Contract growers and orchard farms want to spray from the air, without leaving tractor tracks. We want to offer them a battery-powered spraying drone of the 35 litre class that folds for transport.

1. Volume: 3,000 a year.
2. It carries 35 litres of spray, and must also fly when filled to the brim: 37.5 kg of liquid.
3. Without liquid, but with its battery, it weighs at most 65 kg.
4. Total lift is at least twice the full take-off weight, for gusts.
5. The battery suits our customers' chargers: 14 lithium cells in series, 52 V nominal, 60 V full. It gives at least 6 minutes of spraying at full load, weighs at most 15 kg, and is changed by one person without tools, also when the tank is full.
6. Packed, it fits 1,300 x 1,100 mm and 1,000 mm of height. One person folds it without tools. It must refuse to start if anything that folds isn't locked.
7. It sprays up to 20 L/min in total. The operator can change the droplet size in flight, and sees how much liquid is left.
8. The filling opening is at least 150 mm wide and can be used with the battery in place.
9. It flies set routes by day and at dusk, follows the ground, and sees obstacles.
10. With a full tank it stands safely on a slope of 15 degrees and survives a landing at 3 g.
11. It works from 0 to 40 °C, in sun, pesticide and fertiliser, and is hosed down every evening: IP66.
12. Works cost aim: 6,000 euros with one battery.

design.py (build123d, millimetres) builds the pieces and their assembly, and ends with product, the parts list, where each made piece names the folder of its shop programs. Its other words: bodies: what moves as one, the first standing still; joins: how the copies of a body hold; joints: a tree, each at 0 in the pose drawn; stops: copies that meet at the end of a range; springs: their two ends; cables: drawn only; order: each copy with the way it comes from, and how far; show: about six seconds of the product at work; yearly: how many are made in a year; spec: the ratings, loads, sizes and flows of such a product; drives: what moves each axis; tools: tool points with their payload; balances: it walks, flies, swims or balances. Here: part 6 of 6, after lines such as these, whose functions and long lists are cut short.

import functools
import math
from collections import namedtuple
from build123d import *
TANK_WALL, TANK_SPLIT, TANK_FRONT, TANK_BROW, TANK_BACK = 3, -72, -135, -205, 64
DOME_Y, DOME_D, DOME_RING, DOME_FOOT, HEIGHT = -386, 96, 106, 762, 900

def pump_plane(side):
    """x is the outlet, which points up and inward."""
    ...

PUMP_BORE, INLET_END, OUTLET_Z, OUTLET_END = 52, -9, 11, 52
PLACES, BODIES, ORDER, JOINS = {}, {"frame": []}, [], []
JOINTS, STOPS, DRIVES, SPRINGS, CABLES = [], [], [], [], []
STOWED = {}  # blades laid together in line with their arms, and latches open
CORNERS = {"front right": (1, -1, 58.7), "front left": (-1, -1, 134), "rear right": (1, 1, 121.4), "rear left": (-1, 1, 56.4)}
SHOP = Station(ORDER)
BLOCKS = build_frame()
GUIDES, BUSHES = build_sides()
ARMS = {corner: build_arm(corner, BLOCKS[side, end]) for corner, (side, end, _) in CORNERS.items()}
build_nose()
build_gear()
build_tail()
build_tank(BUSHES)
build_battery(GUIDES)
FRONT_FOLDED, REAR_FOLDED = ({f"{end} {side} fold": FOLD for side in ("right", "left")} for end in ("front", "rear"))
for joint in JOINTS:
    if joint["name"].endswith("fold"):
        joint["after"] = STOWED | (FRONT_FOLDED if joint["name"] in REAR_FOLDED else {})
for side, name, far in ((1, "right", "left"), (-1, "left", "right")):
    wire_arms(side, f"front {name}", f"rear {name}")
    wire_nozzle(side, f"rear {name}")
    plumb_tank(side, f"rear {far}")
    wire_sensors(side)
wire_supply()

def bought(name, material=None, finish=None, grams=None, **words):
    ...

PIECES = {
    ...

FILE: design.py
    "Screw M8x35": bought("ISO4762 M8x35 10.9") | {"finish": "blackened steel"},
}

# Flying and spraying: each rotor turns the way of its blades, and comes to rest where they fold.
AT_WORK = {drive["joint"]: -720 if drive["joint"].endswith(("outer disc", "pump")) else 720 for drive in DRIVES}
AT_WORK |= {f"{corner} rotor": STOWED[f"{corner} rotor"] + 360 * side * end for corner, (side, end, _) in CORNERS.items()}
# Packed, 1,170 x 990: the levers shut, and the blades swing back along the flanks, tip to tip, where their wave springs hold them.
PACKED = {}
for corner, (side, end, _) in CORNERS.items():
    turn, *folds = (173, 102, 84) if end > 0 else (176, 90, 94)
    first, second = folds[::side * end]
    PACKED |= {f"{corner} rotor": AT_WORK[f"{corner} rotor"] + side * end * turn, f"{corner} blade 1": -first, f"{corner} blade 2": second, f"{corner} lever": 0}
THRUST = 520  # newtons a rotor
PUMPS = [SHOP.moved(pump_plane(side).location) for side in (1, -1)]


def stow(*kinds):
    return {name: value for name, value in STOWED.items() if any(kind in name for kind in kinds)}


product = {
    "name": "Folding four-rotor spraying drone, 35 litres",
    "yearly": 3000,
    "pieces": PIECES,
    "bodies": BODIES,
    "joins": JOINS,
    "joints": JOINTS,
    "stops": STOPS,
    "drives": DRIVES,
    "springs": SPRINGS,
    # Rails: the 14-cell pack gives 52 V (60 full), 300 A and 750 A for 3 s, on flat bars of 60 mm2 through a 400 A fuse, its board's switch and the power board. Loaded hover takes 215 A, 245 spraying.
    # The pack reports current, charge and heat on isolated CAN through its connector, and the flight board holds the four rotors' sum within these ratings.
    # It precharges the idle bus through 20 ohms before its switch shuts, bleeds 108 mA from a high cell, and has three thermistors among the cells.
    # Two 75 V converters behind suppressors start over 40 V, after the precharge, and give 12 V 5 A each; every outlet has a fuse, each board makes its own 3.3 V, and the flight board's comes from either rail through diodes.
    # Right 12 V, 50 W: lidar, camera, right lamp, flow meter. Left 12 V, 58 W: computer, both radars, left lamp, load cells. Lidar and camera have data cables to the computer.
    # Rotor motors, 0.16 N m/A: a motor board in each pod measures and limits the phase current, 120 A rated (18 N m takes 113) and 230 A for 3 s (36 N m takes 226).
    # Each is fed by two cores of 10 mm2 (54 A in hover) and a command lead from the power board, with a keyed plug at both ends; the three phase leads have plugs too.
    # Commands: the rotors have a CAN bus of their own (500 kbit/s, in the right nose cable) and each a pulse line in reserve (in the left one).
    # Pumps, flow meter, sensors and pack share the second bus (250 kbit/s). The aircraft's transceivers bear 60 V on their bus pins, behind TVS arrays at the plugs.
    # Latch switches: the front two go to the flight board, the rear two to the power board, and no rotor starts unless all four see the flag of a lever that is fully home.
    # Nozzle motors and valves: the potted driver beside each rear motor, on a serial line and 52 V from that motor board, through a 15 A fuse, an XT30 plug and cores of 1.5 mm2; the rotor's wash cools it.
    # Pumps (drivers built in): CAN and 52 V from a 7 A fuse each, through the sockets on the tank, which the flow meter shares.
    # Antennas: coax to the computer. The pack's button opens its switch and cuts all drives.
    "cables": CABLES,
    "order": ORDER,
    "tools": [{"on": "Tank-1", "at": [0, TANK_SPLIT, 540], "payload_kg": 37.5}],
    "balances": True,
    "show": [
        {"move": AT_WORK, "seconds": 3, "steady": True},
        {"move": stow("blade", "catch"), "seconds": 0.7},
        {"move": stow("lever"), "seconds": 0.3},
        {"move": FRONT_FOLDED, "seconds": 1.2},
        {"move": REAR_FOLDED, "seconds": 1.2},
        {"move": PACKED, "seconds": 0.8},
    ],
    "spec": {
        "grams": 56800, "size": [None, None, HEIGHT], "volts": 52,
        "ip": 66,  # the airframe is to reach IPX6K and the pack IP66, by lacquered boards and a bead of silicone on each lid and grommet, and on the pack's base, plug and handle nuts, which aren't drawn
        "loads": [{"on": f"Motor mount-{k + 1}", "newtons": THRUST, "way": [0, 0, 1]} for k in range(len(CORNERS))],
        "flows": [{"of": "water", "bar": 3.5, "in": pump.point(0, 0, -7), "out": pump.point(OUTLET_END + 10, 0, OUTLET_Z), "bore": 8} for pump in PUMPS],
    },
}
